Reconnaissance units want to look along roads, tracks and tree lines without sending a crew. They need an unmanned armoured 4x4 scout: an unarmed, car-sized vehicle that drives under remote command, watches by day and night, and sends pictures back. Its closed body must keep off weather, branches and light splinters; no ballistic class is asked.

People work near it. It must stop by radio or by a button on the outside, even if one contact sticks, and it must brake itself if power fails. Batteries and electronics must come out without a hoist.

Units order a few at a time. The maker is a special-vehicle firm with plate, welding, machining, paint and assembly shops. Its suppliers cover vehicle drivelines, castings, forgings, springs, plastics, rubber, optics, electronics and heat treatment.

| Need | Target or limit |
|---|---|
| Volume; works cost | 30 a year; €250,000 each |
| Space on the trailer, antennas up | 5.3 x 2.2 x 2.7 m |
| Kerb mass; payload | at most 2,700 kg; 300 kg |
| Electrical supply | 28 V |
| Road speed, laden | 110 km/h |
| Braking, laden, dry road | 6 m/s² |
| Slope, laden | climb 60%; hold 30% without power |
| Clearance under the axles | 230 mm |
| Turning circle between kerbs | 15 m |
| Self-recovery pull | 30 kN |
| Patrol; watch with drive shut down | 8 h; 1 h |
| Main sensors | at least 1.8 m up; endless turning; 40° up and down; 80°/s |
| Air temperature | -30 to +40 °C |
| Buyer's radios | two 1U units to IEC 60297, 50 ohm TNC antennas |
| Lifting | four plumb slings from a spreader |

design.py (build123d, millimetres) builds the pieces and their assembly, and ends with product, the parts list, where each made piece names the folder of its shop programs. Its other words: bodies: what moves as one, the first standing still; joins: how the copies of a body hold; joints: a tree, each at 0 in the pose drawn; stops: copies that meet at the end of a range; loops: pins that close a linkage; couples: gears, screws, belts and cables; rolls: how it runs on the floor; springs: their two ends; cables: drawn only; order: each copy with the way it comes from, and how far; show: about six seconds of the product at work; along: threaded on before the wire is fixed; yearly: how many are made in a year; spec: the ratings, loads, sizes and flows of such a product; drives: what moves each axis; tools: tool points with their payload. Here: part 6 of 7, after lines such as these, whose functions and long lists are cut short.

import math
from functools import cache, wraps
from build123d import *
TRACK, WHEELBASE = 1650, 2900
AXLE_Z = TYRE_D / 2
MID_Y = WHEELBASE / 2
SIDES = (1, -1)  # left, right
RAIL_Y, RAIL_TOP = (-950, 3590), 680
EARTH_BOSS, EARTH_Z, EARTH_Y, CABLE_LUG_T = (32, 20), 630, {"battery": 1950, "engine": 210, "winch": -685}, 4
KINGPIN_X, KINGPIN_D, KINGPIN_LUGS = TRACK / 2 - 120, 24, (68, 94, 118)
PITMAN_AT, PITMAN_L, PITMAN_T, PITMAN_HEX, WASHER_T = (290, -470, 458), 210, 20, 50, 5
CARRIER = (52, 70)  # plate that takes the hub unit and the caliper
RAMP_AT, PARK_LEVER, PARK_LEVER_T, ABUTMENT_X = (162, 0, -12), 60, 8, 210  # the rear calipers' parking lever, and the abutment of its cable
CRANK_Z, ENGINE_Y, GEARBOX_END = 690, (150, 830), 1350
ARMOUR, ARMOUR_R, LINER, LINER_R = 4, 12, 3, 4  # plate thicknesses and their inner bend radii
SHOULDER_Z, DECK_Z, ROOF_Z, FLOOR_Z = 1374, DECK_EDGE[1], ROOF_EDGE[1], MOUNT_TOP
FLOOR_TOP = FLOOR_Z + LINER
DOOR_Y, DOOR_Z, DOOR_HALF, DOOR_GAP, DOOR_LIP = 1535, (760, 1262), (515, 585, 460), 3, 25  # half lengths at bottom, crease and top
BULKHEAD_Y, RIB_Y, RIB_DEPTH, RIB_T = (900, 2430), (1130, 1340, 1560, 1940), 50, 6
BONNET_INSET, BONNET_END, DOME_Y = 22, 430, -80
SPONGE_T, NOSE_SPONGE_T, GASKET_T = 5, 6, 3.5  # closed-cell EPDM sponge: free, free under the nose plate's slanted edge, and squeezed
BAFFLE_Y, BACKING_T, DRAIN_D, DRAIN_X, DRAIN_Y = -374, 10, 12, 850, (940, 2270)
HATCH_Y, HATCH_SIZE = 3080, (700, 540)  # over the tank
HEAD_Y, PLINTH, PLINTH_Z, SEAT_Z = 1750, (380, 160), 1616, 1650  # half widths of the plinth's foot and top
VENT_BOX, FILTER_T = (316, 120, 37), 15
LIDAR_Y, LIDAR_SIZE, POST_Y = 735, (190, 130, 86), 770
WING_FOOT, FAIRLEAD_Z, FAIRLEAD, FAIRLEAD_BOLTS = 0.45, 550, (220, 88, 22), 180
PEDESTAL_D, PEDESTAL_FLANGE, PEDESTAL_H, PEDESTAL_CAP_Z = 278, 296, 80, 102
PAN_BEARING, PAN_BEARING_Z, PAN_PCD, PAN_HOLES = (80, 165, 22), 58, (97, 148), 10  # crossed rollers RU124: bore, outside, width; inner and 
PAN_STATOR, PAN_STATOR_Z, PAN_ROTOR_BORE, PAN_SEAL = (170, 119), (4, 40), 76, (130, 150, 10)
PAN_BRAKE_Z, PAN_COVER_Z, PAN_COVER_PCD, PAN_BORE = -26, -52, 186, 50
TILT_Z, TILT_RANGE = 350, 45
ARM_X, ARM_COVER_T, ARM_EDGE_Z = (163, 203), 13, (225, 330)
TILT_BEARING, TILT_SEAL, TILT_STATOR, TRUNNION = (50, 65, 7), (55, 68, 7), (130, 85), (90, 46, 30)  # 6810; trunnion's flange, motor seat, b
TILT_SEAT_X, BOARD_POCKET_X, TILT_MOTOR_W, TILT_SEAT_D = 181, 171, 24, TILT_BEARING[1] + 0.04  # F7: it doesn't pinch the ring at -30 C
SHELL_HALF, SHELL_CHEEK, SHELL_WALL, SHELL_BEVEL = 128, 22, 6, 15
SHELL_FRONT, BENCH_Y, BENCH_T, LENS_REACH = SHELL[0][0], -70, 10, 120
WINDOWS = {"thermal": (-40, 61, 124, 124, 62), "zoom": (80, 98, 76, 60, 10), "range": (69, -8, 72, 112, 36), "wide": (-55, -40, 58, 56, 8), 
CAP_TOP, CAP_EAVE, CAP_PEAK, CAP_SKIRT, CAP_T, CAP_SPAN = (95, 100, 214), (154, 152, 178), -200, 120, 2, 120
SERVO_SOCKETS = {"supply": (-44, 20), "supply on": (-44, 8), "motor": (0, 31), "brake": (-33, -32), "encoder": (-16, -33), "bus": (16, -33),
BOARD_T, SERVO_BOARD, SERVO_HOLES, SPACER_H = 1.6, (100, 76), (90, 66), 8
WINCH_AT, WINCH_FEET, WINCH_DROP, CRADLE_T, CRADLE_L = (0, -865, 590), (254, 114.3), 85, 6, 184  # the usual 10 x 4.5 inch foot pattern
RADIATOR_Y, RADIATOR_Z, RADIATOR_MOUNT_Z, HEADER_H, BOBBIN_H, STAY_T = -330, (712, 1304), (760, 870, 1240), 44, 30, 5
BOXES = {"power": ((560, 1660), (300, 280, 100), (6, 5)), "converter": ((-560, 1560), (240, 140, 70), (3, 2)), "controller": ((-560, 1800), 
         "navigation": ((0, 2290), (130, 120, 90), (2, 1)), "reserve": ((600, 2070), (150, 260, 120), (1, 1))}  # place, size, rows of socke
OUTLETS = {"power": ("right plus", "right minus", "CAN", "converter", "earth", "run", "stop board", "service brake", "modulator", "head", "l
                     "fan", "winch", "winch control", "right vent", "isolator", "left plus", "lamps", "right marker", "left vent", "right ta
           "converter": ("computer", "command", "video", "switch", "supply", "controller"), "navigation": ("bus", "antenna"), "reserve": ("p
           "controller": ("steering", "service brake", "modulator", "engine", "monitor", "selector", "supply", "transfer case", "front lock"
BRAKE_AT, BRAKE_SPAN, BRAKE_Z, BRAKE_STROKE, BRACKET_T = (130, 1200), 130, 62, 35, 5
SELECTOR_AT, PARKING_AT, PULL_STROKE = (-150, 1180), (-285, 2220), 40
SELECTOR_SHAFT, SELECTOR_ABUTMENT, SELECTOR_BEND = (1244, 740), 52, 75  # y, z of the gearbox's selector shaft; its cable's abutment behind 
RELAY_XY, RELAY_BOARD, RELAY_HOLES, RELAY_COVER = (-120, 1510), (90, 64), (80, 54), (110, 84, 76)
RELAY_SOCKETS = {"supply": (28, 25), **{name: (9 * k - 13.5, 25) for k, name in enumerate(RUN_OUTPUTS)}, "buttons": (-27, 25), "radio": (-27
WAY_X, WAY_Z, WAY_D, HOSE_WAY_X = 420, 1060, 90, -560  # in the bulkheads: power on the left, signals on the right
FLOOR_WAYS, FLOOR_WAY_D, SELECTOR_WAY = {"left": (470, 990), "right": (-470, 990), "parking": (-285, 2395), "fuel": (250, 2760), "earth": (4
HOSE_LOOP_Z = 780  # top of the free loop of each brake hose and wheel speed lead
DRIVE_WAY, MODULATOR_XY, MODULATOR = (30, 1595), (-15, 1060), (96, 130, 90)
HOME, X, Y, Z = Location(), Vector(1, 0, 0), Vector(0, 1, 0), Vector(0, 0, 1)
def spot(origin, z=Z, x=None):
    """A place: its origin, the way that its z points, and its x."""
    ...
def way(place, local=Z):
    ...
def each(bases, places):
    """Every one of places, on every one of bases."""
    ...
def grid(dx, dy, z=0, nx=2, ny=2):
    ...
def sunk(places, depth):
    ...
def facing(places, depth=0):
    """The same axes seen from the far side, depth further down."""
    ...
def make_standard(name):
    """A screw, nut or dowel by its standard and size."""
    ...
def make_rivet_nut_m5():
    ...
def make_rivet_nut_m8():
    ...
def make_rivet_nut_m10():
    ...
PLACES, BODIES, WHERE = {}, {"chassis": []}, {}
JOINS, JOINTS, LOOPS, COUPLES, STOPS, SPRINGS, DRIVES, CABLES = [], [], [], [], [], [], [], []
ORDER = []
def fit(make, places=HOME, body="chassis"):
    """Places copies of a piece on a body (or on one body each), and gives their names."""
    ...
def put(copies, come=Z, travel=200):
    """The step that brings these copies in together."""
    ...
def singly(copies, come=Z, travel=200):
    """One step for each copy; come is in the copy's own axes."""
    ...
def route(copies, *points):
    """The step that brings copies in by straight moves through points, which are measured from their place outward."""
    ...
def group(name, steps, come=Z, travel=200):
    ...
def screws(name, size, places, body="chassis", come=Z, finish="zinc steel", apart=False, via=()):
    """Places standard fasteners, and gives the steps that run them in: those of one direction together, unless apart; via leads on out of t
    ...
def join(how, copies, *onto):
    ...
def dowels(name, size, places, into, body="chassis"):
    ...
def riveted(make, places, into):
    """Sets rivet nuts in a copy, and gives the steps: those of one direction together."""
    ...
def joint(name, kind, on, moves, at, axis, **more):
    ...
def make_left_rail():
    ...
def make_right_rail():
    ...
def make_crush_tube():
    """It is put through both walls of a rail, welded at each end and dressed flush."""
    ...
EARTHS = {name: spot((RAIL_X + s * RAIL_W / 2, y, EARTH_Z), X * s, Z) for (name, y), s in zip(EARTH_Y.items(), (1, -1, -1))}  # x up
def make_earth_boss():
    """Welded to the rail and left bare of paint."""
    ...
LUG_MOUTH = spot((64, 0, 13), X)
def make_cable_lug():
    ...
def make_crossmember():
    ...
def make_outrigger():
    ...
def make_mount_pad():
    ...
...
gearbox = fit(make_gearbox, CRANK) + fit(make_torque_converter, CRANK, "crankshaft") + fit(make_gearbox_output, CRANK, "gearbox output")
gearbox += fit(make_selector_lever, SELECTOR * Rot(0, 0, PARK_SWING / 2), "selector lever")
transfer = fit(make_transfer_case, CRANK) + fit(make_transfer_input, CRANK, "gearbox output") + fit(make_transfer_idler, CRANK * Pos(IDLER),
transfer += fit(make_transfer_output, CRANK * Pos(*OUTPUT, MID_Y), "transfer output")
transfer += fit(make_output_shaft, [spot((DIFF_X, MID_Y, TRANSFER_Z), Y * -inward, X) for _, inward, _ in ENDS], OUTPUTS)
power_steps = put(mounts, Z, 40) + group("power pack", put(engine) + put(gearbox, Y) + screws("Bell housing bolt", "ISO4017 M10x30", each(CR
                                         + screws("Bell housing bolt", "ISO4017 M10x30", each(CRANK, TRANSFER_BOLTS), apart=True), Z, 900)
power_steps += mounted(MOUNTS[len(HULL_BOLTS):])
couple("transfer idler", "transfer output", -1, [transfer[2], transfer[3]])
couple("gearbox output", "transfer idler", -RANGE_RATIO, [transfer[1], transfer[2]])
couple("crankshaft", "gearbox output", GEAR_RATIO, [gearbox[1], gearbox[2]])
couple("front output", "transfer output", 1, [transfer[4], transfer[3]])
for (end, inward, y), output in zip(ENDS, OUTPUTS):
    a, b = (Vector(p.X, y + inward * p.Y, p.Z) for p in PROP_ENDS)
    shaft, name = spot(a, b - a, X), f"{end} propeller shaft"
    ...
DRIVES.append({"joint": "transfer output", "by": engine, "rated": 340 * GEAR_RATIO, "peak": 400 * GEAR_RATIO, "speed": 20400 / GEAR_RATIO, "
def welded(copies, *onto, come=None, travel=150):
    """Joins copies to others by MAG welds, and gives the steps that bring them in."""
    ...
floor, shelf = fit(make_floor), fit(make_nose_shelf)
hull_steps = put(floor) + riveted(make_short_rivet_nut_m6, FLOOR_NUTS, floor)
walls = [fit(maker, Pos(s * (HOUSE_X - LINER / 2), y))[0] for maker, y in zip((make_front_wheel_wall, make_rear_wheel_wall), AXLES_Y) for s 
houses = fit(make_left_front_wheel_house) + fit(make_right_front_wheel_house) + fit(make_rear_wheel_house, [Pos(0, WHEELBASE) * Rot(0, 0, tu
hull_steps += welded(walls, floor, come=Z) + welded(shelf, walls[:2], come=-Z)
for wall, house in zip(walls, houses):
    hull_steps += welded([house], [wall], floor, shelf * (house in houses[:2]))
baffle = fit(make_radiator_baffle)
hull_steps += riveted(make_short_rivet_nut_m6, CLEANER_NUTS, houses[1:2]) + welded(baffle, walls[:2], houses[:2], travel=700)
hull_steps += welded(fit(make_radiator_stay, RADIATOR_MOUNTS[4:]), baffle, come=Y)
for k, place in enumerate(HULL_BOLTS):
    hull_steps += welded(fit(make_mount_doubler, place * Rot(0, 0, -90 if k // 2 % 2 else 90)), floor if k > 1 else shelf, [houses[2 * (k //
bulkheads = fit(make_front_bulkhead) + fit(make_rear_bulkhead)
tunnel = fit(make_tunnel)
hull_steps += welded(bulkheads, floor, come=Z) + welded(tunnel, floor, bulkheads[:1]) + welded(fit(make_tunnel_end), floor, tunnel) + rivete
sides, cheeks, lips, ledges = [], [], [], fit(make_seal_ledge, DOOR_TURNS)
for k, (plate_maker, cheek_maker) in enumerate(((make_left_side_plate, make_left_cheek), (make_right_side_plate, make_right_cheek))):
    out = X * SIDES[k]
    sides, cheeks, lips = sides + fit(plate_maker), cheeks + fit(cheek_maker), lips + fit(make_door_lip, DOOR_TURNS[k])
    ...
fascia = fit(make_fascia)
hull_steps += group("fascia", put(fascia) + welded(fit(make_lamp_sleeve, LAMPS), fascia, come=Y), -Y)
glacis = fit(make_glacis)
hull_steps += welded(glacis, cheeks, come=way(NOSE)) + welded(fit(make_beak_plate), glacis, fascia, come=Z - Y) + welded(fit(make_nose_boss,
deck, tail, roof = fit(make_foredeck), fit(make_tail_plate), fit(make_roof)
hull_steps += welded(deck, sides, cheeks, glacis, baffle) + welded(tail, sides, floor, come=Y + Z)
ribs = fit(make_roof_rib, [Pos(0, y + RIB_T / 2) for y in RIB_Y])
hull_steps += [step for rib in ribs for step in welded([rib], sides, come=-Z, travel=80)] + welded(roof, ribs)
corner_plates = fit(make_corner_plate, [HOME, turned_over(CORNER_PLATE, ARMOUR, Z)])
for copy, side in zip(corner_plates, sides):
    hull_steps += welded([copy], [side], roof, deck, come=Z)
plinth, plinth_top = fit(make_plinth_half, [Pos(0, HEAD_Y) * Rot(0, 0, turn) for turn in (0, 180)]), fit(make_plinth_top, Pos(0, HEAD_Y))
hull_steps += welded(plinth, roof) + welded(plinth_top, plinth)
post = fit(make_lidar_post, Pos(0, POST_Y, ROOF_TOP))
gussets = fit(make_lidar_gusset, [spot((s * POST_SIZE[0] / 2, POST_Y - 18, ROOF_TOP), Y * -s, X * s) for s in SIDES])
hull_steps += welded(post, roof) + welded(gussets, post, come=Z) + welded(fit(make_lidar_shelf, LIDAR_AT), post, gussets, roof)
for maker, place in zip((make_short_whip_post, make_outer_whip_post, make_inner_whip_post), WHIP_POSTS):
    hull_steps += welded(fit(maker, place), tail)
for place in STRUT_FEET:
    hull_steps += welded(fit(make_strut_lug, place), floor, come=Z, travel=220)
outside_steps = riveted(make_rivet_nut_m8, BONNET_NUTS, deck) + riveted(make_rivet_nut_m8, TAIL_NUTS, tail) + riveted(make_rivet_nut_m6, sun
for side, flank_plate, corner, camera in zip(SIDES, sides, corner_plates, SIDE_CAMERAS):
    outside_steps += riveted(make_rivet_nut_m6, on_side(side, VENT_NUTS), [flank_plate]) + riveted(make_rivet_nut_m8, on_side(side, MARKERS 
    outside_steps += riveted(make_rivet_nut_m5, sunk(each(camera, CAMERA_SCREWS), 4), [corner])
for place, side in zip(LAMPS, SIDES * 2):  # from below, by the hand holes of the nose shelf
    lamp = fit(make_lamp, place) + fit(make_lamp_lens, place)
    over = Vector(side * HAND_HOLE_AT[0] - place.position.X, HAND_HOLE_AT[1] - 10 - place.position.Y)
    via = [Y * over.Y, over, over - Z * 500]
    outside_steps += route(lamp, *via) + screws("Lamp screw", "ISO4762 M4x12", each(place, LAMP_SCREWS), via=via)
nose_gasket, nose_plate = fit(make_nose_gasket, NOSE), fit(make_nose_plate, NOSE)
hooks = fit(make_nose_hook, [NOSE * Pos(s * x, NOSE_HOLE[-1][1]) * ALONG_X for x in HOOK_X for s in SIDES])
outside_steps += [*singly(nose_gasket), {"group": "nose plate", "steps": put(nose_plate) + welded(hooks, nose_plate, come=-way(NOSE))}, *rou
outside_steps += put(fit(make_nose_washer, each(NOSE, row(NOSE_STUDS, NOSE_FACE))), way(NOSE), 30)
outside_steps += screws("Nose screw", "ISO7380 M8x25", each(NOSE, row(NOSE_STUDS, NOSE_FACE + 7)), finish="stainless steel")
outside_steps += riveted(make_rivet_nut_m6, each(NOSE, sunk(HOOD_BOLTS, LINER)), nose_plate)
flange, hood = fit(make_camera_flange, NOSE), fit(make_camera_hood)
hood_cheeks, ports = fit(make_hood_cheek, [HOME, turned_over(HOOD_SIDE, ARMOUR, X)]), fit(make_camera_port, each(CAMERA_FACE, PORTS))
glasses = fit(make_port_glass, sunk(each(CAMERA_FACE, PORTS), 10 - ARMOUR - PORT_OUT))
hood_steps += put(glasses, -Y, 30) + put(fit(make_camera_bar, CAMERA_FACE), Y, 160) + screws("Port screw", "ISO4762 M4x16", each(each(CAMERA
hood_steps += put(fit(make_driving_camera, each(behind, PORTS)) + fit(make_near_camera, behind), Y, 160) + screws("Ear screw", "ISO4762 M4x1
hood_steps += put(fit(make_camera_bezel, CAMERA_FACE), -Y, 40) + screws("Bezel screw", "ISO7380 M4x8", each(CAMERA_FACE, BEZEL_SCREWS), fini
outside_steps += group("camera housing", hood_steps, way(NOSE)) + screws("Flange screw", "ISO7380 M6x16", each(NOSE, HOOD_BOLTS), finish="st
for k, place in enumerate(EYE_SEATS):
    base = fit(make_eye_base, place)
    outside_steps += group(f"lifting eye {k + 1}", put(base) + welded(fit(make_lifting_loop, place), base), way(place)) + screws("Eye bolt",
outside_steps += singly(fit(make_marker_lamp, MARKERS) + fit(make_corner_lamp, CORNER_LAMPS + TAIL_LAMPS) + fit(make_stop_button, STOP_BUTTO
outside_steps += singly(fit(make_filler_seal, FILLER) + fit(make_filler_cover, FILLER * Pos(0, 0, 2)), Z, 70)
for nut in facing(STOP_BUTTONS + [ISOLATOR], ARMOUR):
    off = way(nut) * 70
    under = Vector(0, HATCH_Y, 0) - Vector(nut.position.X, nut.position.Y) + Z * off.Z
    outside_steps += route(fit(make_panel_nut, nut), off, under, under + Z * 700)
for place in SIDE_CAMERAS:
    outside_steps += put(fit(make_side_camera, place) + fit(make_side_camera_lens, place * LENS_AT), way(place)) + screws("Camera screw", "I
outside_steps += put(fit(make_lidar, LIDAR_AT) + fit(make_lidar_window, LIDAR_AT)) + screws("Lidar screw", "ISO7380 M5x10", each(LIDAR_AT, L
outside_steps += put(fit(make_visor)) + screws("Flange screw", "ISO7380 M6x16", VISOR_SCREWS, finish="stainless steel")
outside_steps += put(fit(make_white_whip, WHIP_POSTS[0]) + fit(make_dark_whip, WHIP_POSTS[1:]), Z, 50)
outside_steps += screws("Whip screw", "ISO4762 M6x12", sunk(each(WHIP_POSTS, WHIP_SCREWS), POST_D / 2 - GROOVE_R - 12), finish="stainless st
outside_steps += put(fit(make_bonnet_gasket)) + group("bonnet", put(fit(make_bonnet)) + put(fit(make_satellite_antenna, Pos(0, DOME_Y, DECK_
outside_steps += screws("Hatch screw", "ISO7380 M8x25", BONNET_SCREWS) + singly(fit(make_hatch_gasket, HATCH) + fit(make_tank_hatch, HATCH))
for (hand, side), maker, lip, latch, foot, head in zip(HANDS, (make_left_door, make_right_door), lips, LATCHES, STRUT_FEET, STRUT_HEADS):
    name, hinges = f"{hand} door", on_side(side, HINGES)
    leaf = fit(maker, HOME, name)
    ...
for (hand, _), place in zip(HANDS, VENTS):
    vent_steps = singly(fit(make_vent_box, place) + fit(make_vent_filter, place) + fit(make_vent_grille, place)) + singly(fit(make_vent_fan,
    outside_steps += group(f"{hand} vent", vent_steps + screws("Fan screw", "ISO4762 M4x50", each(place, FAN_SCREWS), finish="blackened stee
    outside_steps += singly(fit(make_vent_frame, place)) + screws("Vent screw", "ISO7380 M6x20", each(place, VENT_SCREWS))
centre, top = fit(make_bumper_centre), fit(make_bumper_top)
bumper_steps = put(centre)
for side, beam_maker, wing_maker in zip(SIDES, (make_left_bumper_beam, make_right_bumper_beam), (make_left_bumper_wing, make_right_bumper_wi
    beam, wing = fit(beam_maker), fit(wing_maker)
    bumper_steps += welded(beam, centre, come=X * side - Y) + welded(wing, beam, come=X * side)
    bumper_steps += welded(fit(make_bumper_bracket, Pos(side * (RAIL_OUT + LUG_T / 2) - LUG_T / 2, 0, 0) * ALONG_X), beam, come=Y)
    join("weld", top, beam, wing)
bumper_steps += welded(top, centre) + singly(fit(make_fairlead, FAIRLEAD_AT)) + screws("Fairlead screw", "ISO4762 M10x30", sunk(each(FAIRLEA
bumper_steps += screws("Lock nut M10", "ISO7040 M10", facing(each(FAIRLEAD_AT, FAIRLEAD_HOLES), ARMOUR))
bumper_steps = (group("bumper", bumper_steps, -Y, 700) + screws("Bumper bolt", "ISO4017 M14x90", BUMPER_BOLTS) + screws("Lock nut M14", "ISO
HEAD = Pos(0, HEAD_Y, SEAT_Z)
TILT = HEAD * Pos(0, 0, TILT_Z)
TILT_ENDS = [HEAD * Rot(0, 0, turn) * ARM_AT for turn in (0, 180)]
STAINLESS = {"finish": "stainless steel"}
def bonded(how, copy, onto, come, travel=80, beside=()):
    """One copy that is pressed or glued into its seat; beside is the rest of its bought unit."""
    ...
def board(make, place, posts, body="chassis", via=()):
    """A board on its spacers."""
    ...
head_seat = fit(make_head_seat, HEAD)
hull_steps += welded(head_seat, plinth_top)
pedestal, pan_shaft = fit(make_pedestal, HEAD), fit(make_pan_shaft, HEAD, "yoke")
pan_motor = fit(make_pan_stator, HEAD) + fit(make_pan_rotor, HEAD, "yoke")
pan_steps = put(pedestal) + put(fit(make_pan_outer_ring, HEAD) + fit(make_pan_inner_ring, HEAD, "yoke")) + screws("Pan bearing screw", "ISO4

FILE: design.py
pan_steps += group("pan shaft", put(pan_shaft) + dowels("Yoke dowel", "ISO2338 6x14", sunk(each(HEAD, YOKE_DOWEL), 7), pan_shaft, "yoke"))  # pressed at the bench, not through the bearing
pan_steps += screws("Pan shaft screw", "ISO4762 M5x35", each(HEAD, PAN_INNER_SCREWS), "yoke", **STAINLESS)
cap = fit(make_pedestal_cap, HEAD)
pan_steps += put(cap) + screws("Pedestal cap screw", "ISO4762 M5x25", each(HEAD, PEDESTAL_CAP_SCREWS), **STAINLESS)
pan_steps += bonded("press", fit(make_pan_seal, HEAD * Pos(0, 0, PEDESTAL_CAP_Z - PAN_SEAL[2])), cap, Z)
join("glue", pan_motor[1:], pan_shaft)  # stators, rotors, discs and encoder rings are bonded with retaining compound
pan_steps += bonded("glue", pan_motor[:1], pedestal, -Z, 120, pan_motor[1:]) + bonded("glue", fit(make_pan_brake_disc, HEAD, "yoke"), pan_shaft, -Z, 80, fit(make_pan_brake, HEAD))
pan_steps += bonded("glue", fit(make_pan_encoder_ring, HEAD, "yoke"), pan_shaft, -Z)
pan_steps += group("pan cover", put(fit(make_pan_cover, HEAD)) + put(fit(make_pan_encoder, HEAD)) + screws("Encoder screw", "ISO4762 M3x12", each(HEAD, PAN_ENCODER_SCREWS), **STAINLESS), -Z)
pan_steps += screws("Pan cover screw", "ISO4762 M5x25", each(HEAD, PAN_COVER_SCREWS), **STAINLESS)
pan_steps += bonded("glue", fit(make_slip_ring_rotor, HEAD, "yoke"), pan_shaft, -Z, 150, fit(make_slip_ring, HEAD)) + screws("Slip ring screw", "ISO4762 M3x12", each(HEAD, SLIP_RING_SCREWS), **STAINLESS)
pan_steps += board(make_servo_board, HEAD * PAN_BOARD, SERVO_POSTS)
pan_steps += put(fit(make_servo_cover, HEAD), -Z) + screws("Servo cover screw", "ISO4762 M4x60", each(HEAD, CUP_SCREWS), **STAINLESS) + put(fit(make_roof_grommet, each(HEAD, CUP_WAYS)), -Z, 30)

head_steps = dowels("Seat dowel", "ISO2338 8x20", sunk(each(HEAD, HEAD_DOWELS), 11), head_seat) + group("pan drive", pan_steps) + screws("Head bolt", "ISO4762 M10x45", each(HEAD, HEAD_BOLTS), **STAINLESS)
yoke_base = fit(make_yoke_base, HEAD, "yoke")
head_steps += put(yoke_base) + screws("Yoke screw", "ISO4762 M8x30", each(HEAD, YOKE_SCREWS), "yoke", **STAINLESS)
head_steps += put(fit(make_duct_cover, HEAD, "yoke")) + screws("Duct screw", "ISO7380 M4x10", each(HEAD, TRAY_SCREWS), "yoke", **STAINLESS)
head_steps += dowels("Yoke dowel", "ISO2338 6x14", sunk(each(HEAD, ARM_DOWELS), 8), yoke_base, "yoke")

bench = TILT * BENCH_AT
optical_bench = fit(make_optical_bench, bench, "housing")
optics_steps = put(optical_bench)
for name, maker in zip(SENSORS, (make_thermal_imager, make_zoom_camera, make_rangefinder, make_wide_camera)):
    optics_steps += put(fit(maker, bench, "housing"), Y, 300) + screws("Sensor screw", "ISO4762 M4x16", each(bench, sensor_screws(name)), "housing", **STAINLESS)
optics_steps += put(fit(make_gyro, TILT * GYRO_AT, "housing"), Y) + screws("Gyro screw", "ISO4762 M4x12", each(TILT * GYRO_AT, GYRO_SCREWS), "housing", **STAINLESS)
shell = fit(make_sensor_housing, TILT, "housing")
tilt_steps = put(shell) + group("optics", optics_steps, X, 320)
for maker in (make_thermal_window, make_zoom_window, make_rangefinder_window, make_wide_window, make_sight_glass):
    tilt_steps += bonded("glue", fit(maker, TILT * FACE_AT, "housing"), shell, -Y)
tilt_steps += put(fit(make_desiccator, TILT * DRYER_AT, "housing"), -Z) + screws("Gyro screw", "ISO4762 M4x12", each(TILT * DRYER_AT, DRYER_SCREWS), "housing", **STAINLESS)
tilt_steps += singly(fit(make_balance_plate, TILT * BALANCE_AT, "housing")) + screws("Balance screw", "ISO7380 M6x25", each(TILT * BALANCE_AT, BALANCE_SCREWS), "housing", **STAINLESS)
for at, side, maker in zip(TILT_ENDS, SIDES, (make_left_housing_cheek, make_right_housing_cheek)):
    out, holes = X * side, [Pos(side * p.position.X, p.position.Y, p.position.Z) for p in CHEEK_SCREWS + BENCH_SCREWS]
    trunnion, arm = fit(make_trunnion, at, "housing"), fit(make_yoke_arm, at, "yoke")
    for pins, into in ((CHEEK_DOWELS, shell), (BENCH_DOWELS, optical_bench)):
        tilt_steps += dowels("Cheek dowel", "ISO2338 4x12", [at * Pos(side * y, z, SHELL_HALF - 7) for y, z in pins], into, "housing")
    tilt_steps += put(fit(maker, at, "housing"), out) + screws("Cheek screw", "ISO4762 M5x16", each(at, holes), "housing", **STAINLESS)
    tilt_steps += put(trunnion, out) + screws("Trunnion screw", "ISO4762 M5x14", each(at, TRUNNION_SCREWS), "housing", **STAINLESS)
    tilt_steps += group(arm[0], put(arm) + bonded("press", fit(make_tilt_seal, at * spot((0, 0, ARM_X[0] + TILT_SEAL[2]), -Z), "yoke"), arm, -out), out)
    balls = at * Pos(0, 0, TILT_SEAT_X - TILT_BEARING[2])
    inner = fit(make_tilt_inner_ring, balls, "housing")
    join("press", inner, trunnion)
    outer = fit(make_tilt_outer_ring, balls, "yoke")
    tilt_steps += bonded("glue", outer, arm, out, beside=inner) if side > 0 else put(fit(make_wave_spring, balls, "yoke"), out, 80) + put(outer + inner, out, 80)
    tilt_steps += screws("Arm edge screw", "ISO7380 M4x8", each(at, ARM_EDGE_SCREWS), "yoke", **STAINLESS) + put(fit(make_bearing_spacer, at * Pos(0, 0, TILT_SEAT_X), "housing"), out, 80)
    if side > 0:
        tilt_motor = fit(make_tilt_stator, at, "yoke") + fit(make_tilt_rotor, at, "housing")
        join("glue", tilt_motor[1:], trunnion)
        tilt_steps += bonded("glue", tilt_motor[:1], arm, out, beside=tilt_motor[1:]) + board(make_servo_board, at * TILT_BOARD, SERVO_POSTS, "yoke")
    else:
        tilt_steps += bonded("glue", fit(make_tilt_brake_disc, at, "housing"), trunnion, out, beside=fit(make_tilt_brake, at, "yoke")) + put(fit(make_tilt_encoder, at, "yoke"), out)
        tilt_steps += screws("Brake screw", "ISO4762 M4x30", each(at, TILT_BRAKE_SCREWS), "yoke", **STAINLESS) + bonded("glue", fit(make_tilt_encoder_ring, at, "housing"), trunnion, out)
    tilt_steps += put(fit(make_arm_cover, at, "yoke"), out) + screws("Arm cover screw", "ISO4762 M4x14", each(at, ARM_COVER_SCREWS), "yoke", **STAINLESS)
tilt_steps += put(fit(make_cap_post, each(TILT, CAP_POSTS), "housing"), Z, 30) + put(fit(make_sun_cap, TILT, "housing"))
tilt_steps += screws("Cap screw", "ISO7380 M5x10", each(TILT, grid(CAP_SPAN, CAP_SPAN, CAP_TOP[2] + CAP_T)), "housing", **STAINLESS)
head_steps += group("tilt drive", tilt_steps) + screws("Arm screw", "ISO4762 M8x45", each(HEAD, ARM_SCREWS), "yoke", apart=True, **STAINLESS)
joint("head pan", "hinge", "chassis", "yoke", (HEAD * Pos(0, 0, PAN_BEARING_Z + PAN_BEARING[2] / 2)).position, Z)
joint("head tilt", "hinge", "yoke", "housing", TILT.position, -X, range=[-TILT_RANGE, TILT_RANGE])
DRIVES += [{"joint": "head pan", "by": pan_motor, "rated": 14, "peak": 36, "speed": 100, "brake": True}, {"joint": "head tilt", "by": tilt_motor, "rated": 5, "peak": 14, "speed": 100, "brake": True}]

# ======================================== Layout: equipment ========================================
cradle = fit(make_winch_cradle, Pos(WINCH_AT))
frame_steps += welded(cradle, rails, come=-Z) + welded(fit(make_cradle_rib, each(Pos(WINCH_AT), CRADLE_RIBS)), cradle, come=Z, travel=250)
winch, rope = fit(make_winch, Pos(WINCH_AT)) + fit(make_winch_drum, Pos(WINCH_AT), "winch drum"), fit(make_winch_rope, Pos(WINCH_AT), "winch drum")
join("linked", rope, winch[1:])
power_steps += put(winch) + screws("Winch bolt", "ISO4017 M10x25", each(Pos(WINCH_AT), WINCH_BOLTS)) + [{"put": rope, "in_place": "wound"}]
joint("winch", "hinge", "chassis", "winch drum", WINCH_AT, X)
DRIVES.append({"joint": "winch", "by": winch, "rated": 1980, "peak": 2380, "speed": 113, "brake": True})  # the speed is that with a slack rope: the series motor slows to a third of it at full pull
silencer, down_pipe = fit(make_silencer), fit(make_down_pipe)
exhaust_steps = put(silencer) + welded(down_pipe, silencer, come=-Y) + welded(fit(make_exhaust_bellows, spot(TURBO_END, Y)), down_pipe, come=-Y)
power_steps += [{"group": "exhaust", "steps": exhaust_steps}, *route(["@exhaust"], Y * 140, Vector(22, 140, 0), Vector(22, 140, -600))]
power_steps += screws("Silencer bolt", "ISO4017 M8x25", SILENCER_BOLTS)
guard_steps = put(fit(make_belly_plate) + fit(make_skid_plate, SKIDS), -Z, 300) + screws("Guard bolt", "ISO4017 M8x20", BELLY_BOLTS + SKID_BOLTS)

hull_steps[1:1] = welded(fit(make_battery_tray, TRAYS), floor, come=Z)
for place in BAFFLE_WAYS:
    hull_steps += route(fit(make_large_grommet, place), Y * 200, Y * 200 - X * place.position.X, Y * 200 - X * place.position.X + Z * 700)
hull_steps += route(fit(make_air_cleaner, CLEANER_AT), Z * 20, Z * 20 + X * 590, X * 590 + Z * 700)
for k, side in enumerate(SIDES):
    aside = Y * -side * 110
    hull_steps += screws("Box screw", "ISO4762 M6x16", each(CLEANER_AT, CLEANER_BOLTS[k::2]), via=[aside, aside + X * 590, aside + X * 590 + Z * 700])
hull_steps += group("cooling pack", put(fit(make_radiator) + fit(make_fan_shroud, FAN_AT) + fit(make_radiator_fan, FAN_AT)) + screws("Box screw", "ISO4762 M6x16", each(FAN_AT, SHROUD_SCREWS + FAN_EARS))
                    + singly(fit(make_bobbin_mount, RADIATOR_MOUNTS), -Z, 40), -Z, 700)
hull_steps += screws("Bobbin bolt", "ISO4017 M8x16", facing(RADIATOR_MOUNTS[:4], LINER)) + screws("Bobbin bolt", "ISO4017 M8x16", facing(RADIATOR_MOUNTS[4:], STAY_T), via=[Y * 150, Y * 150 + Z * 400])

def way_out(places, rise=1000):
    """From inside the hull, up to a height and out by the nearest opening: nose, bonnet, door or tank hatch."""
    at = sum((p.position for p in places), Vector()) / len(places)
    up = Z * (rise - at.Z)
    if BULKHEAD_Y[0] < at.Y < BULKHEAD_Y[1]:
        level = up + Y * (min(max(at.Y, DOOR_Y - 250), DOOR_Y + 130) - at.Y)
        return [up, level, level + X * (math.copysign(1400, at.X + 1) - at.X)]
    under = Vector(at.X / 2, HATCH_Y if at.Y > MID_Y else min(at.Y, 200), rise) - at
    return [up, under, under + Z * 700]


def stowed(copies, place, rise=1000):
    return route(copies, *way_out([place], rise))


def bolted_inside(name, size, places, rise=1090, **more):
    return screws(name, size, places, via=way_out(places, rise), **more)


inside_steps = [step for place in MOUNTS[:len(HULL_BOLTS)] for step in mounted([place], way_out([place], 1170 if 0 < place.position.Y < MID_Y else 900))]
inside_steps += put(fit(make_roof_grommet, LIDAR_WAY), Z, 30) + put(fit(make_whip_grommet, WHIP_WAYS), Z, 200)
for place in [Pos(*p, FLOOR_TOP) for p in FLOOR_WAYS.values()] + TUNNEL_WAYS:
    inside_steps += stowed(fit(make_floor_grommet, place), place)
for place in (Pos(s * DRAIN_X, DRAIN_Y[0], FLOOR_TOP) for s in SIDES):  # the rear drains take the vents' hoses
    inside_steps += stowed(fit(make_drain_valve, place), place)
for place in FRONT_WAYS + REAR_WAYS:
    off = Y * math.copysign(60, MID_Y - place.position.Y)
    inside_steps += route(fit(make_bulkhead_grommet, place), *(off + p for p in way_out([Pos(off) * place], WAY_Z)))
rack = fit(make_rack_body, RACK_AT)
rack_steps = put(rack) + riveted(make_rivet_nut_m5, each(RACK_AT, RACK_NUTS), rack) + put(fit(make_bobbin_mount, RACK_BOLTS), -Z, 40) + screws("Lock nut M8", "ISO7040 M8", each(RACK_AT, RACK_FEET))
for maker, (name, slot) in zip((make_driving_computer, make_command_radio, make_video_radio, make_network_switch), RACK_SLOTS.items()):
    rack_steps += singly(fit(maker, RACK_AT * slot), -Y, 350) + screws("Rack screw", "ISO7380 M5x16", each(RACK_AT * slot, ear_screws(name)))
rack_steps += put(fit(make_rack_lid, RACK_AT)) + screws("Rack screw", "ISO7380 M5x16", each(RACK_AT, LID_SCREWS))
inside_steps += [{"group": "rack", "steps": rack_steps}, *stowed(["@rack"], RACK_BOLTS[0] * Pos(-RACK_FEET[0].position), 920), *screws("Bobbin bolt", "ISO4017 M8x16", facing(RACK_BOLTS, LINER), apart=True)]

brake = fit(make_brake_actuator, BRAKE_AXIS) + fit(make_brake_rod, BRAKE_AXIS, "brake rod")
bracket = fit(make_brake_bracket, BRAKE_BASE)
brake_steps = put(bracket) + welded(fit(make_bracket_side, [BRAKE_BASE * spot((s * (BRACKET_W + BRACKET_T) / 2, 0, 0), X * s, Y * s) for s in SIDES]), bracket)
brake_steps += put(brake, Y) + screws("Actuator screw", "ISO4762 M8x18", each(BRAKE_AXIS, CYLINDER_BOLTS), via=[Z * 120])
brake_steps += put(fit(make_master_cylinder, BRAKE_AXIS) + fit(make_master_piston, BRAKE_AXIS, "brake rod") + fit(make_push_rod, BRAKE_AXIS, "brake rod"), -Y)
brake_steps += screws("Actuator screw", "ISO4762 M8x18", each(BRAKE_AXIS, MASTER_BOLTS), via=[Z * 120])
inside_steps += [{"group": "brake unit", "steps": brake_steps}, *route(["@brake unit"], Z * 40, Z * 40 + Y * 80, Vector(1300, 80, 40))] + bolted_inside("Box screw", "ISO4762 M6x16", each(BRAKE_BASE, BRAKE_FEET))
joint("service brake", "slide", "chassis", "brake rod", BRAKE_AXIS.position, -Y, range=[0, BRAKE_STROKE])
STOPS += [{"joint": "service brake", "at": at, "between": brake} for at in (0, BRAKE_STROKE)]
DRIVES.append({"joint": "service brake", "by": brake, "rated": 3000, "peak": 4500, "speed": 140})
inside_steps += route(fit(make_brake_modulator, MODULATOR_AT), *way_out([MODULATOR_AT], 1050)) + bolted_inside("Box screw", "ISO4762 M6x16", each(MODULATOR_AT, MODULATOR_SCREWS))
for (name, place), case, plunger, feet_screws, rating in zip(PULLERS.items(), (make_cable_actuator, make_parking_actuator), (make_actuator_rod, make_parking_rod), (PULL_SCREWS, PARK_SCREWS),
                                                             ({"rated": 1000, "peak": 1500, "speed": 60}, {"rated": 4000, "peak": 5000, "speed": 15})):
    puller = fit(case, place) + fit(plunger, place, name)
    if name == "parking brake":
        seats = [place * PULL_AXIS * Pos(0, 0, z) for z in PARK_SPRING]
        puller += fit(make_parking_spring, seats[0])
        SPRINGS.append({"copy": puller[2], "from": [name, list(seats[0].position)], "to": ["chassis", list(seats[1].position)]})
        COUPLES += [{"follows": f"{hand} parking lever", "drive": name, "ratio": PARK_SWING / PULL_STROKE, "cable": True} for hand in PARK_LEVERS]
    else:
        COUPLES.append({"follows": "selector lever", "drive": name, "ratio": PARK_SWING / PULL_STROKE, "cable": True})
    inside_steps += stowed(puller, place, 1050) + bolted_inside("Box screw", "ISO4762 M6x16", each(place, feet_screws))
    joint(name, "slide", "chassis", name, (place * PULL_AXIS).position, -Y, range=[0, PULL_STROKE])
    STOPS += [{"joint": name, "at": at, "between": puller[:2]} for at in (0, PULL_STROKE)]
    DRIVES.append({"joint": name, "by": puller[:2], **rating})
inside_steps += board(make_stop_board, RELAY_AT, RELAY_POSTS, via=way_out([RELAY_AT], 1050)) + stowed(fit(make_stop_board_cover, RELAY_AT), RELAY_AT, 1050)
inside_steps += stowed(fit(make_floor_grommet, RELAY_AT * Pos(0, 0, RELAY_COVER[2])), RELAY_AT, 1050)
inside_steps += bolted_inside("Box screw", "ISO4762 M6x16", each(RELAY_AT, COVER_SCREWS))
for name, maker in zip(BOXES, (make_power_unit, make_converter, make_chassis_controller, make_navigation_unit, make_reserve_battery)):
    inside_steps += stowed(fit(maker, BOX_AT[name]), BOX_AT[name], 1030) + bolted_inside("Box screw", "ISO4762 M6x16", each(BOX_AT[name], BOX_SCREWS[name]))
for tray in TRAYS:
    cells = fit(make_battery, each(tray, CELLS))
    for cell in cells:
        inside_steps += stowed([cell], WHERE[cell], 960)
    strap, pad = fit(make_battery_strap, tray), fit(make_battery_pad, tray * Pos(0, 0, STRAP_TOP))
    pole = tray * CELLS[0] * POLES[0]
    fuse = fit(make_battery_fuse, pole)
    join("glue", pad, strap)
    join("clamp", fuse, cells[:1])
    inside_steps += [{"group": strap[0], "steps": put(strap) + put(pad, -Z, 250)}, *stowed(["@" + strap[0]], tray, 960)] + stowed(fuse, pole, 1050) + bolted_inside("Floor bolt", "ISO4017 M8x20", each(tray, STRAP_HOLES))
    inside_steps += screws("Lock nut M8", "ISO7040 M8", facing(each(tray, STRAP_HOLES), 2 * LINER))
tank_pan = fit(make_tank_pan, TANK_AT)
tank_hood = fit(make_tank_hood, TANK_AT)
tank_steps = put(tank_pan) + welded(tank_hood, tank_pan, travel=300) + welded(fit(make_tank_flange, TANK_AT * SENDER_AT), tank_hood) + welded(fit(make_tank_neck, TANK_AT * TANK_NECK), tank_pan)  # TIG
tank_steps += put(fit(make_fuel_pump, TANK_AT * SENDER_AT), Z, 300) + screws("Pump screw", "ISO7380 M5x12", each(TANK_AT * SENDER_AT, SENDER_SCREWS))
inside_steps += group("fuel tank", tank_steps, Z, 700) + screws("Floor bolt", "ISO4017 M8x20", each(TANK_AT, TANK_BOLTS))
for bolt in each(TANK_AT, TANK_BOLTS):
    aside = Vector(-bolt.position.X / 2, HATCH_Y + 105 - bolt.position.Y)
    inside_steps += screws("Lock nut M8", "ISO7040 M8", facing([bolt], 2 * LINER), via=[aside, aside - Z * 600])

# ======================================== Cables and hoses ========================================
# Rail 28 V: alternator 180 A and two pairs of batteries (left: starting and winch; right: electronics), each with a 400 A fuse on its post and leads of 120 mm2,
#   through the power unit's contactor and fuses. Starter, alternator and winch return through the frame, by three bare earth bosses; all other cables carry both poles.
#   Starter and alternator 400 A, winch 300 A and the control lead of its reversing contactor, radiator fan 80 A, steering gear 60 A (90 at peak) and brake actuator 40 A (each has its own driver),
#   brake modulator 20 A, head 20 A, converter 40 A, front lamps 5 A, vent fans, marker and tail lamps 2 A a side, fuel pump 2 A, stop board 2 A: one cable each from the power unit.
# Reserve: steering gear, brake actuator, modulator and converter hang unswitched on the power unit's reserve bar, which the main batteries and the reserve battery both feed through diodes.
# Rail 12 V: converter 80 A. Computer 21 A, switch 5 A, radios 5 A each, chassis controller 40 A. The controller feeds the navigation unit, and drives the selector and
#   the parking brake's release motor (10 A each), the transfer case's shift motor (8 A) and the two differential locks (5 A each).
# CAN: the chassis controller has one lead each to the computer, engine and gearbox, steering gear (with its angle sensors), brake actuator (which reads the master
#   cylinder's pressure sensor), brake modulator (which reads the four wheel speed sensors), power unit and navigation unit. The power unit passes CAN and its run signal on to the head.
# Ethernet: computer, both radios, head, lidar, two side cameras and three nose cameras each have their own port of the switch; cameras and lidar take PoE from it.
# Head: the pan servo board drives the pan motor (11 A peak) and brake and reads its encoder; the slip ring feeds the tilt servo board,
#   which does the same for the tilt axis (6 A peak) and feeds the gyro's hub; the hub feeds the four sensors.
# Stop circuit: both stop buttons and the radio stop lie in series on each of the stop board's two relays. Their contacts feed four run signals, each on its own lead and past the controller:
#   the engine's run input; the parking actuator's clutch, without which its spring brakes, together with the coil that holds off the centre differential's lock; the brake actuator, which brakes when it drops; and the power unit's winch and head outputs.
#   The steering stays powered. The parking signal has two relays of its own in series, fed from the reserve bar, which drop 8 s after the others,
#   or after 0.5 s, unless the controller reports brake pressure over the monitor lead from then on. The isolator drops both contactors, and so applies the parking brake at once.
# Between frame and axle each lead hangs in a free loop, long enough for full droop at full lock.
# Cables are clipped every 300 mm and end in the units' own plugs; hoses are pushed on and clamped. Clips, plugs and clamps are left out
def cable(d, finish, *corners, radius=0):
    """A lead through corners, bent at a radius, or at a little over three diameters. A corner is a point, or (body, point)."""
    bodies, points = zip(*((c[0], Vector(c[1])) if isinstance(c, tuple) and isinstance(c[0], str) else ("chassis", Vector(c)) for c in corners))
    runs = [(b - a).normalized() for a, b in zip(points, points[1:])]
    stations = [(bodies[0], points[0], runs[0])]
    for body, point, a, b in zip(bodies[1:], points[1:], runs, runs[1:]):
        back = (radius or 3.15 * d) * math.tan(math.radians(a.get_angle(b)) / 2)
        stations += [(body, point - a * back, a), (body, point + b * back, b)] if back > 0.5 else [(body, point, b)]
    stations.append((bodies[-1], points[-1], runs[-1]))
    CABLES.append({"d": d, "finish": finish, "through": [[body, list(point), list(run)] for body, point, run in stations]})


def lead(place, length):
    """The first two corners of a cable that leaves a place along its z."""
    return [place.position, place.position + way(place) * length]


def outlet(box, name, z=WAY_Z):
    place = BOX_AT[box] * BOX_SOCKETS[box][OUTLETS[box].index(name)]
    return lead(place, z - place.position.Z)


def panel(unit, name, length=70):
    return lead(RACK_AT * RACK_SLOTS[unit] * RACK_SOCKETS[unit][name], length)

def pan_socket(name, length=30):
    return lead(HEAD * PAN_BOARD * Pos(*SERVO_SOCKETS[name], SPACER_H + BOARD_T), length)


def tilt_socket(name, away):
    """The lead rises slantwise from the board, to run on under the arm's cover."""
    at = TILT_ENDS[0] * TILT_BOARD * Pos(*SERVO_SOCKETS[name], SPACER_H + BOARD_T)
    return [("yoke", (at * Pos(p)).position) for p in ((0, 0, 0), (*away, 16))]


def tilt_plug(name):
    """Where a lead from the arm's duct meets its plug."""
    return "yoke", (TILT_ENDS[0] * TILT_BOARD * Pos(*SERVO_SOCKETS[name], SPACER_H + BOARD_T + 2)).position


def relay_socket(name, z=1040):
    """The lead leans over to the membrane in the cover's top, and rises through it."""
    x, y = RELAY_SOCKETS[name]
    return [(RELAY_AT * Pos(x * k, y * k, up)).position for k, up in ((1, SPACER_H + BOARD_T), (1, 30), (0.5, 60), (0.5, z - TUNNEL_TOP))]


def lane(side, k, *ys):
    """Seven lanes pass side by side through each hole of the bulkheads, and six more for thin leads round them."""
    offset = Vector() if k == 0 else Vector(25, 0, 0).rotate(Axis.Y, 60 * k) if k < 7 else Vector(35, 0, 0).rotate(Axis.Y, 60 * k + 30)
    return [Vector(side * WAY_X, y, WAY_Z) + offset for y in ys]


def chain(d, places, length=45):
    """Short leads from each fitting to the next."""
    for a, b in zip(places, places[1:]):
        cable(d, WIRE, *lead(a, length), *lead(b, length)[::-1])


WIRE, RED, DATA, HOSE, BRAIDED = "black rubber", "#a02018 rubber", "#3a5a8c plastic", "black rubber", "stainless steel"
RING_LEAD_Z = PAN_COVER_Z - SPACER_H / 2
inner_end = lambda places, depth: facing(places, depth)
earth = lambda name, length: lead(EARTHS[name] * Pos(0, 0, EARTH_BOSS[1]) * LUG_MOUTH, length)[::-1]
brake_plug = lambda x, y: lead(BRAKE_AXIS * spot((x, y, -BRAKE_FACE - 280), -Z), 45)[::-1]
steering_plug = lambda y: [(205, y, WAY_Z), (205, y, PITMAN_AT[2] + 400)]
winch_plug = lambda x, y: [(x, -700, 860), (x, WINCH_AT[1] + y, 800), (x, WINCH_AT[1] + y, WINCH_AT[2] + CONTACTOR[2][1])]

# ---- 28 V
for tray, (hand, _) in zip(TRAYS, HANDS):
    (plus, middle), (next_plus, minus) = (each(cell, sunk(POLES, -18)) for cell in each(tray, CELLS))
    cable(22, RED, *lead(middle, 75), *lead(next_plus, 75)[::-1])
    for pole, name, colour in zip((plus * Pos(0, 0, FUSE_H - 18), minus), ("plus", "minus"), (RED, WIRE)):
        cable(22, colour, *lead(pole, 190), *outlet("power", f"{hand} {name}", pole.position.Z + 190)[::-1])
cable(22, RED, *outlet("power", "starter"), *lane(1, 0, 1400, 620), (WAY_X - 110, 620, 760), (238, 620, 760))
cable(14, RED, (238, 560, 760), (310, 560, 780), (310, 440, 905), (220, 370, 905), (220, 290, 905))  # alternator
cable(22, RED, *outlet("power", "winch"), *lane(1, 6, 1400, -540), *winch_plug(200, 0))
cable(6, WIRE, *outlet("power", "winch control"), *lane(1, 9, 1400, -540), *winch_plug(200, 28))
cable(22, WIRE, *outlet("power", "earth", 910), *earth("battery", 216))
cable(22, WIRE, (150, EARTH_Y["engine"], 782), *earth("engine", 88))
cable(22, WIRE, (280, WINCH_AT[1], WINCH_AT[2] + CONTACTOR[2][1]), (280, WINCH_AT[1], 790), *earth("winch", 96))
cable(14, WIRE, *outlet("power", "steering"), *lane(1, 3, 1400, -490), *steering_plug(-490))
cable(14, WIRE, *outlet("power", "fan"), *lane(1, 2, 1400, -20), *lead(FAN_AT * Pos(40, 0, FAN_BACK), 80)[::-1])
lamp_backs = [LAMPS[k] * Pos(0, 0, -52) * Rot(180, 0, 0) for k in (0, 2, 3, 1)]
cable(6, WIRE, *outlet("power", "lamps"), *lane(1, 5, 1400, -480), *lead(lamp_backs[0] * Pos(0, 16), 90)[::-1])
chain(6, lamp_backs)
cable(12, WIRE, *outlet("power", "converter", 1080), *outlet("converter", "supply", 1080)[::-1])
cable(18, WIRE, *outlet("power", "reserve", 930), *outlet("reserve", "power", 930)[::-1])
cable(10, WIRE, *outlet("power", "service brake", 990), (300, 1600, 990), *brake_plug(16, 14))
cable(8, WIRE, *outlet("power", "modulator", 1090), *lead(MODULATOR_AT * MODULATOR_PLUGS[3], 84)[::-1])
cable(7, WIRE, *outlet("power", "head", 1140), *pan_socket("supply", 200)[::-1])
cable(5, RED, *outlet("power", "fuel pump"), *lane(1, 0, 2300, 2700), *lead(TANK_AT * SENDER_AT * Pos(0, -12, 20), 55)[::-1])
cable(5, WIRE, *outlet("power", "isolator"), *lane(1, 6, 2300, 3300), *lead(inner_end([ISOLATOR], 50)[0], 40)[::-1])
for k, (hand, side) in enumerate(HANDS):
    lamps = inner_end(on_side(side, MARKERS[2:] + CORNER_LAMPS + TAIL_LAMPS), LAMP_STUD)
    cable(5, WIRE, *outlet("power", f"{hand} tail"), *lane(side, 2, 2300, 2485), *lead(lamps[0], 80)[::-1])
    chain(5, lamps, 80)
    cable(5, WIRE, *outlet("power", f"{hand} marker"), *lane(side, 4, 1400, 572), *lead(inner_end(MARKERS, LAMP_STUD)[k], 60)[::-1])
    cable(5, WIRE, *outlet("power", f"{hand} vent", 1160), *lead(inner_end(VENTS, VENT_BOX[2] + 36)[k], 40)[::-1])

# ---- 12 V, and what the chassis controller drives
for name in RACK_UNITS:
    cable(7, WIRE, *outlet("converter", name, 1010), *panel(name, "supply", 130)[::-1])
cable(10, WIRE, *outlet("converter", "controller", 860), *outlet("controller", "supply", 860)[::-1])
cable(6, WIRE, *outlet("controller", "selector", 1000), (SELECTOR_AT[0] - 90, 1030, 1000), (SELECTOR_AT[0], 1010, 960), (PULLERS["gear selector"] * PULL_AXIS * Pos(0, 0, -125)).position)
cable(6, WIRE, *outlet("controller", "parking brake", 860), *lead(PULLERS["parking brake"] * Pos(-12, 0) * PARK_MOTOR, 40)[::-1])
UNDER_FLOOR = (RAIL_TOP + FLOOR_Z) / 2
drive_way = lambda x, y, *zs: [(DRIVE_WAY[0] + x, DRIVE_WAY[1] + y, z) for z in zs]
cable(6, WIRE, *outlet("controller", "transfer case", 1030), *drive_way(0, 0, 1030, (CRANK * SHIFT_MOTOR).position.Z + SHIFT_MOTOR_D / 2))
LOCK_RUNS = ([*drive_way(12, -6, 1030, 850), (230, 1500, 850), (250, 450, 850), (190, 450, 700), (190, 520, 600), (190, 520, 470)],
             [*drive_way(12, 8, 1030, UNDER_FLOOR), (180, 1700, UNDER_FLOOR), (180, 2530, UNDER_FLOOR), (180, 2530, 600), (180, 2450, 470)])
for (end, inward, y), corners in zip(ENDS, LOCK_RUNS):
    cable(5, WIRE, *outlet("controller", f"{end} lock", 1030), *corners, *((f"{end} axle", of_axle(tuple(p), inward, y)) for p in lead(LOCK_COIL, 50)[::-1]))

# ---- CAN
cable(5, DATA, *outlet("controller", "computer", 880), *panel("computer", "CAN", 150)[::-1])
cable(6, DATA, *outlet("controller", "engine"), *lane(-1, 0, 1400, 560), (-130, 560, 1085))  # engine and gearbox
cable(6, DATA, *outlet("controller", "steering", 1170), (300, 1420, 1170), *lane(1, 8, 1300, -465), *steering_plug(-465))
cable(6, DATA, *outlet("controller", "service brake", 1050), (0, 1630, 1050), *brake_plug(-16, 14))
cable(6, DATA, *outlet("controller", "modulator", 1090), *lead(MODULATOR_AT * MODULATOR_PLUGS[2], 84)[::-1])
cable(6, DATA, *outlet("controller", "power", 1040), *outlet("power", "CAN", 1040)[::-1])
cable(6, DATA, *outlet("controller", "navigation", 1020), (-300, 2230, 1020), *outlet("navigation", "bus", 900)[::-1])
cable(6, DATA, *outlet("power", "head bus", 1180), *pan_socket("bus", 200)[::-1])
cable(4, DATA, *lead(BRAKE_AXIS * spot((22, 0, BRAKE_FACE + 140), X), 60), (BRAKE_AT[0] + 82, 1595, TUNNEL_TOP + BRAKE_Z - 14), *brake_plug(16, -14))  # pressure sensor

# ---- Ethernet and antennas
for k, name in enumerate(("computer", "command", "video")):
    cable(6, DATA, *panel(name, "Ethernet", 64 - 12 * k), *panel("switch", name, 64 - 12 * k)[::-1])
for k, (hand, _) in enumerate(HANDS):
    cable(6, DATA, *panel("switch", f"{hand} camera", 110), *lane(-1, 5 - k * 2, 1500, 800), *lead(inner_end(SIDE_CAMERAS, 0)[k], 60)[::-1])
for name, k, place, length in zip(("left port", "right port", "near camera"), (6, 10, 11), each(CAMERA_FACE, CAMERA_SEATS), (62, 62, 36)):
    cable(6, DATA, *panel("switch", name, 100), *lane(-1, k, 1500, -500), *lead(inner_end([place], length)[0], 90)[::-1])
cable(6, DATA, *panel("switch", "lidar", 90), (-260, 1500, 1300), LIDAR_WAY.position - Z * 130, LIDAR_WAY.position + Z * 40, (LIDAR_AT * Pos(0, LIDAR_SIZE[1] / 2, 35)).position)
ring_way = (HEAD * CUP_WAYS[2]).position
cable(6, DATA, *panel("switch", "head", 90), ring_way - Z * 150, (ring_way.X, ring_way.Y, SEAT_Z + RING_LEAD_Z), (-32, ring_way.Y, SEAT_Z + RING_LEAD_Z))  # to the slip ring
cable(5, DATA, *outlet("navigation", "antenna", 1120), *lane(-1, 2, 1500, -80), (-120, DOME_Y, 1310), (0, DOME_Y, 1320), (0, DOME_Y, DECK_Z + 2 * ARMOUR + GASKET_T))
for post, socket, k in zip(WHIP_POSTS, (("video", "whip"), ("command", "first whip"), ("command", "second whip")), (6, 5, 4)):
    cable(6, WIRE, *panel(*socket, 110), *lane(-1, k, 2300, 2500), Vector(post.position.X, post.position.Y, 1130), post.position - Z * WHIP_SOCKET)  # 50 ohm

# ---- Stop circuit
cable(5, WIRE, *outlet("power", "stop board", 1060), *relay_socket("supply", 1060)[::-1])
cable(5, WIRE, *relay_socket("buttons"), (-260, 1620, 1040), *lane(-1, 0, 2000, 3300), *lead(inner_end(STOP_BUTTONS, 50)[1], 60)[::-1])
chain(6, inner_end(STOP_BUTTONS, 50), 90)
cable(5, WIRE, *relay_socket("radio", 1020), (-320, 1600, 1020), *panel("command", "stop", 150)[::-1])
cable(5, WIRE, *relay_socket("monitor", 1070), *outlet("controller", "monitor", 1070)[::-1])
cable(4, RED, *relay_socket("engine", 1050), *lane(-1, 12, 1350, 600), (-130, 600, 1085))
cable(4, RED, *relay_socket("parking brake", 1030), (-360, 1700, 1030), (-360, 2040, 860), *lead(PULLERS["parking brake"] * Pos(12, 0) * PARK_MOTOR, 25)[::-1])
cable(4, RED, *relay_socket("service brake", 1020), (0, 1570, 1020), *brake_plug(-16, -14))
cable(4, RED, *relay_socket("power", 1045), *outlet("power", "run", 1045)[::-1])
cable(4, RED, *relay_socket("centre lock", 1003), *drive_way(0, 12, 1003, (CRANK * SHIFT_MOTOR).position.Z + SHIFT_MOTOR_D / 2))

in_head = lambda body, at, *points: [(body, (at * Pos(p)).position) for p in points]
LOOP_Z, DUCT_MID, ARM_WAY = PAN_COVER_Z - SPACER_H - BOARD_T - 30, DUCT_Z + 8, ARM_X[1] - 15
for name, d, hole, top in zip(("motor", "brake", "encoder"), (6, 4, 4), PAN_LEADS, (PAN_STATOR_Z[0], PAN_BRAKE_Z, PAN_COVER_Z + 9)):
    x, y, _ = hole.position
    cable(d, WIRE, *in_head("chassis", HEAD, (x, y, top), (x, y, LOOP_Z)), *pan_socket(name)[::-1])
for name, turn, ring_side in (("supply on", (-74, -10), (-32, -10)), ("bus on", (24, 64), (12, 31))):
    cable(4, WIRE, *pan_socket(name), *in_head("chassis", HEAD, (*turn, LOOP_Z), (*turn, RING_LEAD_Z), (*ring_side, RING_LEAD_Z)))
cable(7, WIRE, *in_head("yoke", HEAD, (0, 4, 34), (0, 4, DUCT_MID), (ARM_WAY, 4, DUCT_MID), (ARM_WAY, 4, 176)), tilt_plug("bus"))
cable(4, WIRE, *tilt_socket("bus", (-10, 12)), *tilt_socket("supply", (16, -4))[::-1])
cable(6, WIRE, tilt_plug("encoder"), *in_head("yoke", HEAD, (ARM_WAY, -4.5, 176), (ARM_WAY, -4.5, DUCT_MID), (-ARM_WAY, -4.5, DUCT_MID), (-ARM_WAY, -4.5, TILT_Z - 65)))
cable(3, WIRE, *tilt_socket("encoder", (2, 14)), *tilt_socket("brake", (-2, 14))[::-1])
cable(4, WIRE, *in_head("yoke", HEAD, (-ARM_WAY, 16, TILT_Z - 63), (-ARM_WAY, 20, TILT_Z - 95), (-200, -20, TILT_Z - 95), (-200, -16, TILT_Z - 61)))  # on to the encoder
cable(5, WIRE, *tilt_socket("motor", (12, 14)), *in_head("yoke", TILT, (196, 22, -61)))
cable(3, WIRE, *tilt_socket("bus on", (-10, 12)), *tilt_socket("supply on", (16, -6))[::-1])
cable(5, WIRE, *tilt_socket("supply on", (16, 8)), *in_head("yoke", TILT, (210.5, -10, -85), (210.5, 0, 0)),
      *in_head("housing", TILT, (112, 0, 0), (112, 80, -20), (60, 80, -98), (16, 40, -98), (16, BENCH_Y + BENCH_T + 56, -98)))
for k, (name, (_, _, length, _)) in enumerate(SENSORS.items()):
    x, z, y = *WINDOWS[name][:2], BENCH_Y + BENCH_T + length
    cable(4, DATA, *in_head("housing", TILT, (x, y, z), (x, 115, z), (8 - 8 * k, 100, -90), (8 - 8 * k, BENCH_Y + BENCH_T + 56, -90)))

# ---- Rope, air, coolant, fuel, brake lines and push-pull cables
# The rope ends in a spliced eye that lies in the fairlead
cable(10, "#77797c plastic", Vector(WINCH_AT) - Z * 68, Vector(WINCH_AT) - Z * 78 - Y * 12, (0, FAIRLEAD_AT.position.Y + 30, FAIRLEAD_Z - 7), (0, FAIRLEAD_AT.position.Y - 6, FAIRLEAD_Z - 7))
cleaner_out = (CLEANER_AT * Pos(CLEANER_R + 20, 60, CLEANER_R + 12)).position
cable(50, HOSE, cleaner_out, (TURBO_END.X, 60, cleaner_out.Z), (TURBO_END.X, 60, TURBO_END.Z), TURBO_END - Y * 230)
cable(80, HOSE, (CLEANER_AXIS * Pos(0, -170)).position, (CLEANER_AXIS * Pos(0, BAFFLE_Y - 4)).position)  # cold air from the nose
for stub, z in zip(sunk(HOSE_STUBS, -30), (1100, 840)):
    cable(36, HOSE, *lead(stub, 150), (stub.position.X, 40, z), (stub.position.X, ENGINE_Y[0], z))
for stub, x in zip(sunk(CHARGE_STUBS, -30), (175, 205)):
    cable(22, HOSE, *lead(stub, 150), (x, 120, 1075), (x, ENGINE_Y[0] + 90, 1075))  # charge cooler
for place, side in zip(VENTS, SIDES):
    cable(12, HOSE, *lead(inner_end([place * VENT_DRAIN], 14)[0], 40), (side * 720, 2200, 1100), (side * DRAIN_X, DRAIN_Y[1], 820), (side * DRAIN_X, DRAIN_Y[1], FLOOR_Z - 2))
cable(36, HOSE, *lead(inner_end([FILLER], 64)[0], 70), (HOSE_WAY_X - 40, BULKHEAD_Y[1] - 70, WAY_Z), (HOSE_WAY_X + 60, BULKHEAD_Y[1] + 110, WAY_Z), *lead(TANK_AT * TANK_NECK * Pos(0, 0, 40), 150)[::-1])
fuel = FLOOR_WAYS["fuel"]
cable(10, HOSE, *lead(TANK_AT * SENDER_AT * Pos(0, 12, 20), 50), (*fuel, 1054), (*fuel, UNDER_FLOOR - 4), (fuel[0], 1630, UNDER_FLOOR - 4), (270, 1540, 780), (270, 440, 830), (128, 440, 830))  # twin hose: feed and return
for port, feed, high in zip(each(BRAKE_AXIS, MASTER_PORTS), each(MODULATOR_AT, FEED_PORTS), (44, 30)):
    cable(6, BRAIDED, *lead(port, 36), lead(port, 36)[1] + Z * (feed.position.Z + high - port.position.Z), *lead(feed, high)[::-1])

for (hand, side), ports, plugs, outer in zip(HANDS, (WHEEL_PORTS[2:], WHEEL_PORTS[:2]), (MODULATOR_PLUGS[4:], MODULATOR_PLUGS[:2]), PARK_CABLES[::-1]):
    for (end, inward, y), port, plug in zip(ENDS, ports, plugs):
        holder, at = f"{hand} knuckle" if inward > 0 else "rear axle", Vector(side * KINGPIN_X, y, AXLE_Z)
        for d, finish, start, off, high in ((6, BRAIDED, port, 0, 50), (4, DATA, plug, 10, 36)):  # brake hose and wheel speed sensor
            drop, level = Vector(FLOOR_WAYS[hand][0] + side * off, FLOOR_WAYS[hand][1] - inward * 8, 0), 662 + off
            cable(d, finish, *lead(MODULATOR_AT * start, 64 + off), (side * 300, drop.Y + 20, 1070 + off), drop + Z * 800, drop + Z * level, (side * 440, drop.Y - inward * 80, level), (side * 440, y + inward * (110 + off), level),
                  (side * 440, y + inward * (110 + off), HOSE_LOOP_Z), (side * 570, y + inward * (95 + off), HOSE_LOOP_Z), (f"{end} axle", at + Vector(side * -125, inward * (90 + off), 170)),
                  (holder, at + Vector(0, inward * (60 + off), 100)), (holder, at + Vector(0, inward * 150, high)), (holder, at + Vector(side * CARRIER[1], inward * 150, high)))
    bar, nose = ((PULLERS["parking brake"] * PULL_AXIS * outer * Pos(0, 0, z)).position for z in (100, PULL_NOSE))
    line = lambda ahead: ("rear axle", (side * (KINGPIN_X + PARK_Z), WHEELBASE - ahead, AXLE_Z - PARK_LINE))
    cable(7, WIRE, ("parking brake", bar), nose, (nose.X, FLOOR_WAYS["parking"][1], nose.Z), (nose.X, FLOOR_WAYS["parking"][1], UNDER_FLOOR), (side * 470, 2420, UNDER_FLOOR), (side * 510, 2330, 640), (side * 520, 2330, 470),
          ("rear axle", (side * 560, WHEELBASE - 350, AXLE_Z + 20)), line(ABUTMENT_X + 45), line(ABUTMENT_X), (f"{hand} parking lever", (WHERE[PARK_LEVERS[hand]] * Pos(PARK_LEVER, 0, -PARK_LEVER_T / 2)).position))
tip, bend = ((PULLERS["gear selector"] * PULL_AXIS * Pos(0, 0, z)).position for z in (100, PULL_NOSE + SELECTOR_BEND))
abutment = (SELECTOR * Pos(PARK_LINE, -SELECTOR_ABUTMENT, -PARK_LEVER_T / 2)).position
cable(7, WIRE, ("gear selector", tip), bend, (bend.X, bend.Y, abutment.Z), abutment, ("selector lever", (WHERE[gearbox[3]] * Pos(PARK_LEVER, 0, -PARK_LEVER_T / 2)).position), radius=SELECTOR_BEND)

# Frame and hull are painted once they are welded, and all their rivet nuts are set after that; the order sets those inside the hull early
ORDER += group("frame", frame_steps) + gear_steps + power_steps + group("hull", hull_steps, Z, 1000) + inside_steps + outside_steps + bumper_steps + guard_steps + head_steps + wheel_steps

if __name__ == "__main__":
    assembly = Compound(children=[
        *[place * make_left_rail() for place in PLACES["Left rail"]],  # Left rail
        *[place * make_right_rail() for place in PLACES["Right rail"]],  # Right rail
        *[place * make_crossmember() for place in PLACES["Crossmember"]],  # Crossmember
        *[place * make_crush_tube() for place in PLACES["Crush tube"]],  # Crush tube
        *[place * make_earth_boss() for place in PLACES["Earth boss"]],  # Earth boss
        *[place * make_outrigger() for place in PLACES["Outrigger"]],  # Outrigger
        *[place * make_mount_pad() for place in PLACES["Mount pad"]],  # Mount pad
        *[place * make_short_hanger() for place in PLACES["Short hanger"]],  # Short hanger
        *[place * make_panhard_hanger() for place in PLACES["Panhard hanger"]],  # Panhard hanger
        *[place * make_long_hanger() for place in PLACES["Long hanger"]],  # Long hanger
        *[place * make_spring_tower() for place in PLACES["Spring tower"]],  # Spring tower
        *[place * make_floor_pad() for place in PLACES["Floor pad"]],  # Floor pad
        *[place * make_rivet_nut_m8() for place in PLACES["Rivet nut M8"]],  # Rivet nut M8
        *[place * make_rivet_nut_m10() for place in PLACES["Rivet nut M10"]],  # Rivet nut M10
        *[place * make_bump_stop() for place in PLACES["Bump stop"]],  # Bump stop
        *[place * make_cable_lug() for place in PLACES["Cable lug"]],  # Cable lug
        *[place * make_standard("ISO4017 M10x20") for place in PLACES["Earth bolt"]],  # Earth bolt
        *[place * make_front_axle_housing() for place in PLACES["Front axle housing"]],  # Front axle housing
        *[place * make_front_pinion() for place in PLACES["Front pinion"]],  # Front pinion
        *[place * make_front_crown_wheel() for place in PLACES["Front crown wheel"]],  # Front crown wheel
        *[place * make_front_left_half_shaft() for place in PLACES["Front left half-shaft"]],  # Front left half-shaft
        *[place * make_left_knuckle() for place in PLACES["Left knuckle"]],  # Left knuckle
        *[place * make_stub_shaft() for place in PLACES["Stub shaft"]],  # Stub shaft
        *[place * make_spindle() for place in PLACES["Spindle"]],  # Spindle
        *[place * make_bearing_cone() for place in PLACES["Bearing cone"]],  # Bearing cone
        *[place * make_spindle_nut() for place in PLACES["Spindle nut"]],  # Spindle nut
        *[place * make_bearing_cup() for place in PLACES["Bearing cup"]],  # Bearing cup
        *[place * make_hub_seal() for place in PLACES["Hub seal"]],  # Hub seal
        *[place * make_speed_ring() for place in PLACES["Speed ring"]],  # Speed ring
        *[place * make_hub() for place in PLACES["Hub"]],  # Hub
        *[place * make_standard("ISO4762 M12x30") for place in PLACES["Spindle bolt"]],  # Spindle bolt
        *[place * make_drive_flange() for place in PLACES["Drive flange"]],  # Drive flange
        *[place * make_standard("ISO4762 M8x30") for place in PLACES["Drive flange bolt"]],  # Drive flange bolt
        *[place * make_standard("ISO4017 M10x25") for place in PLACES["Shaft end bolt"]],  # Shaft end bolt
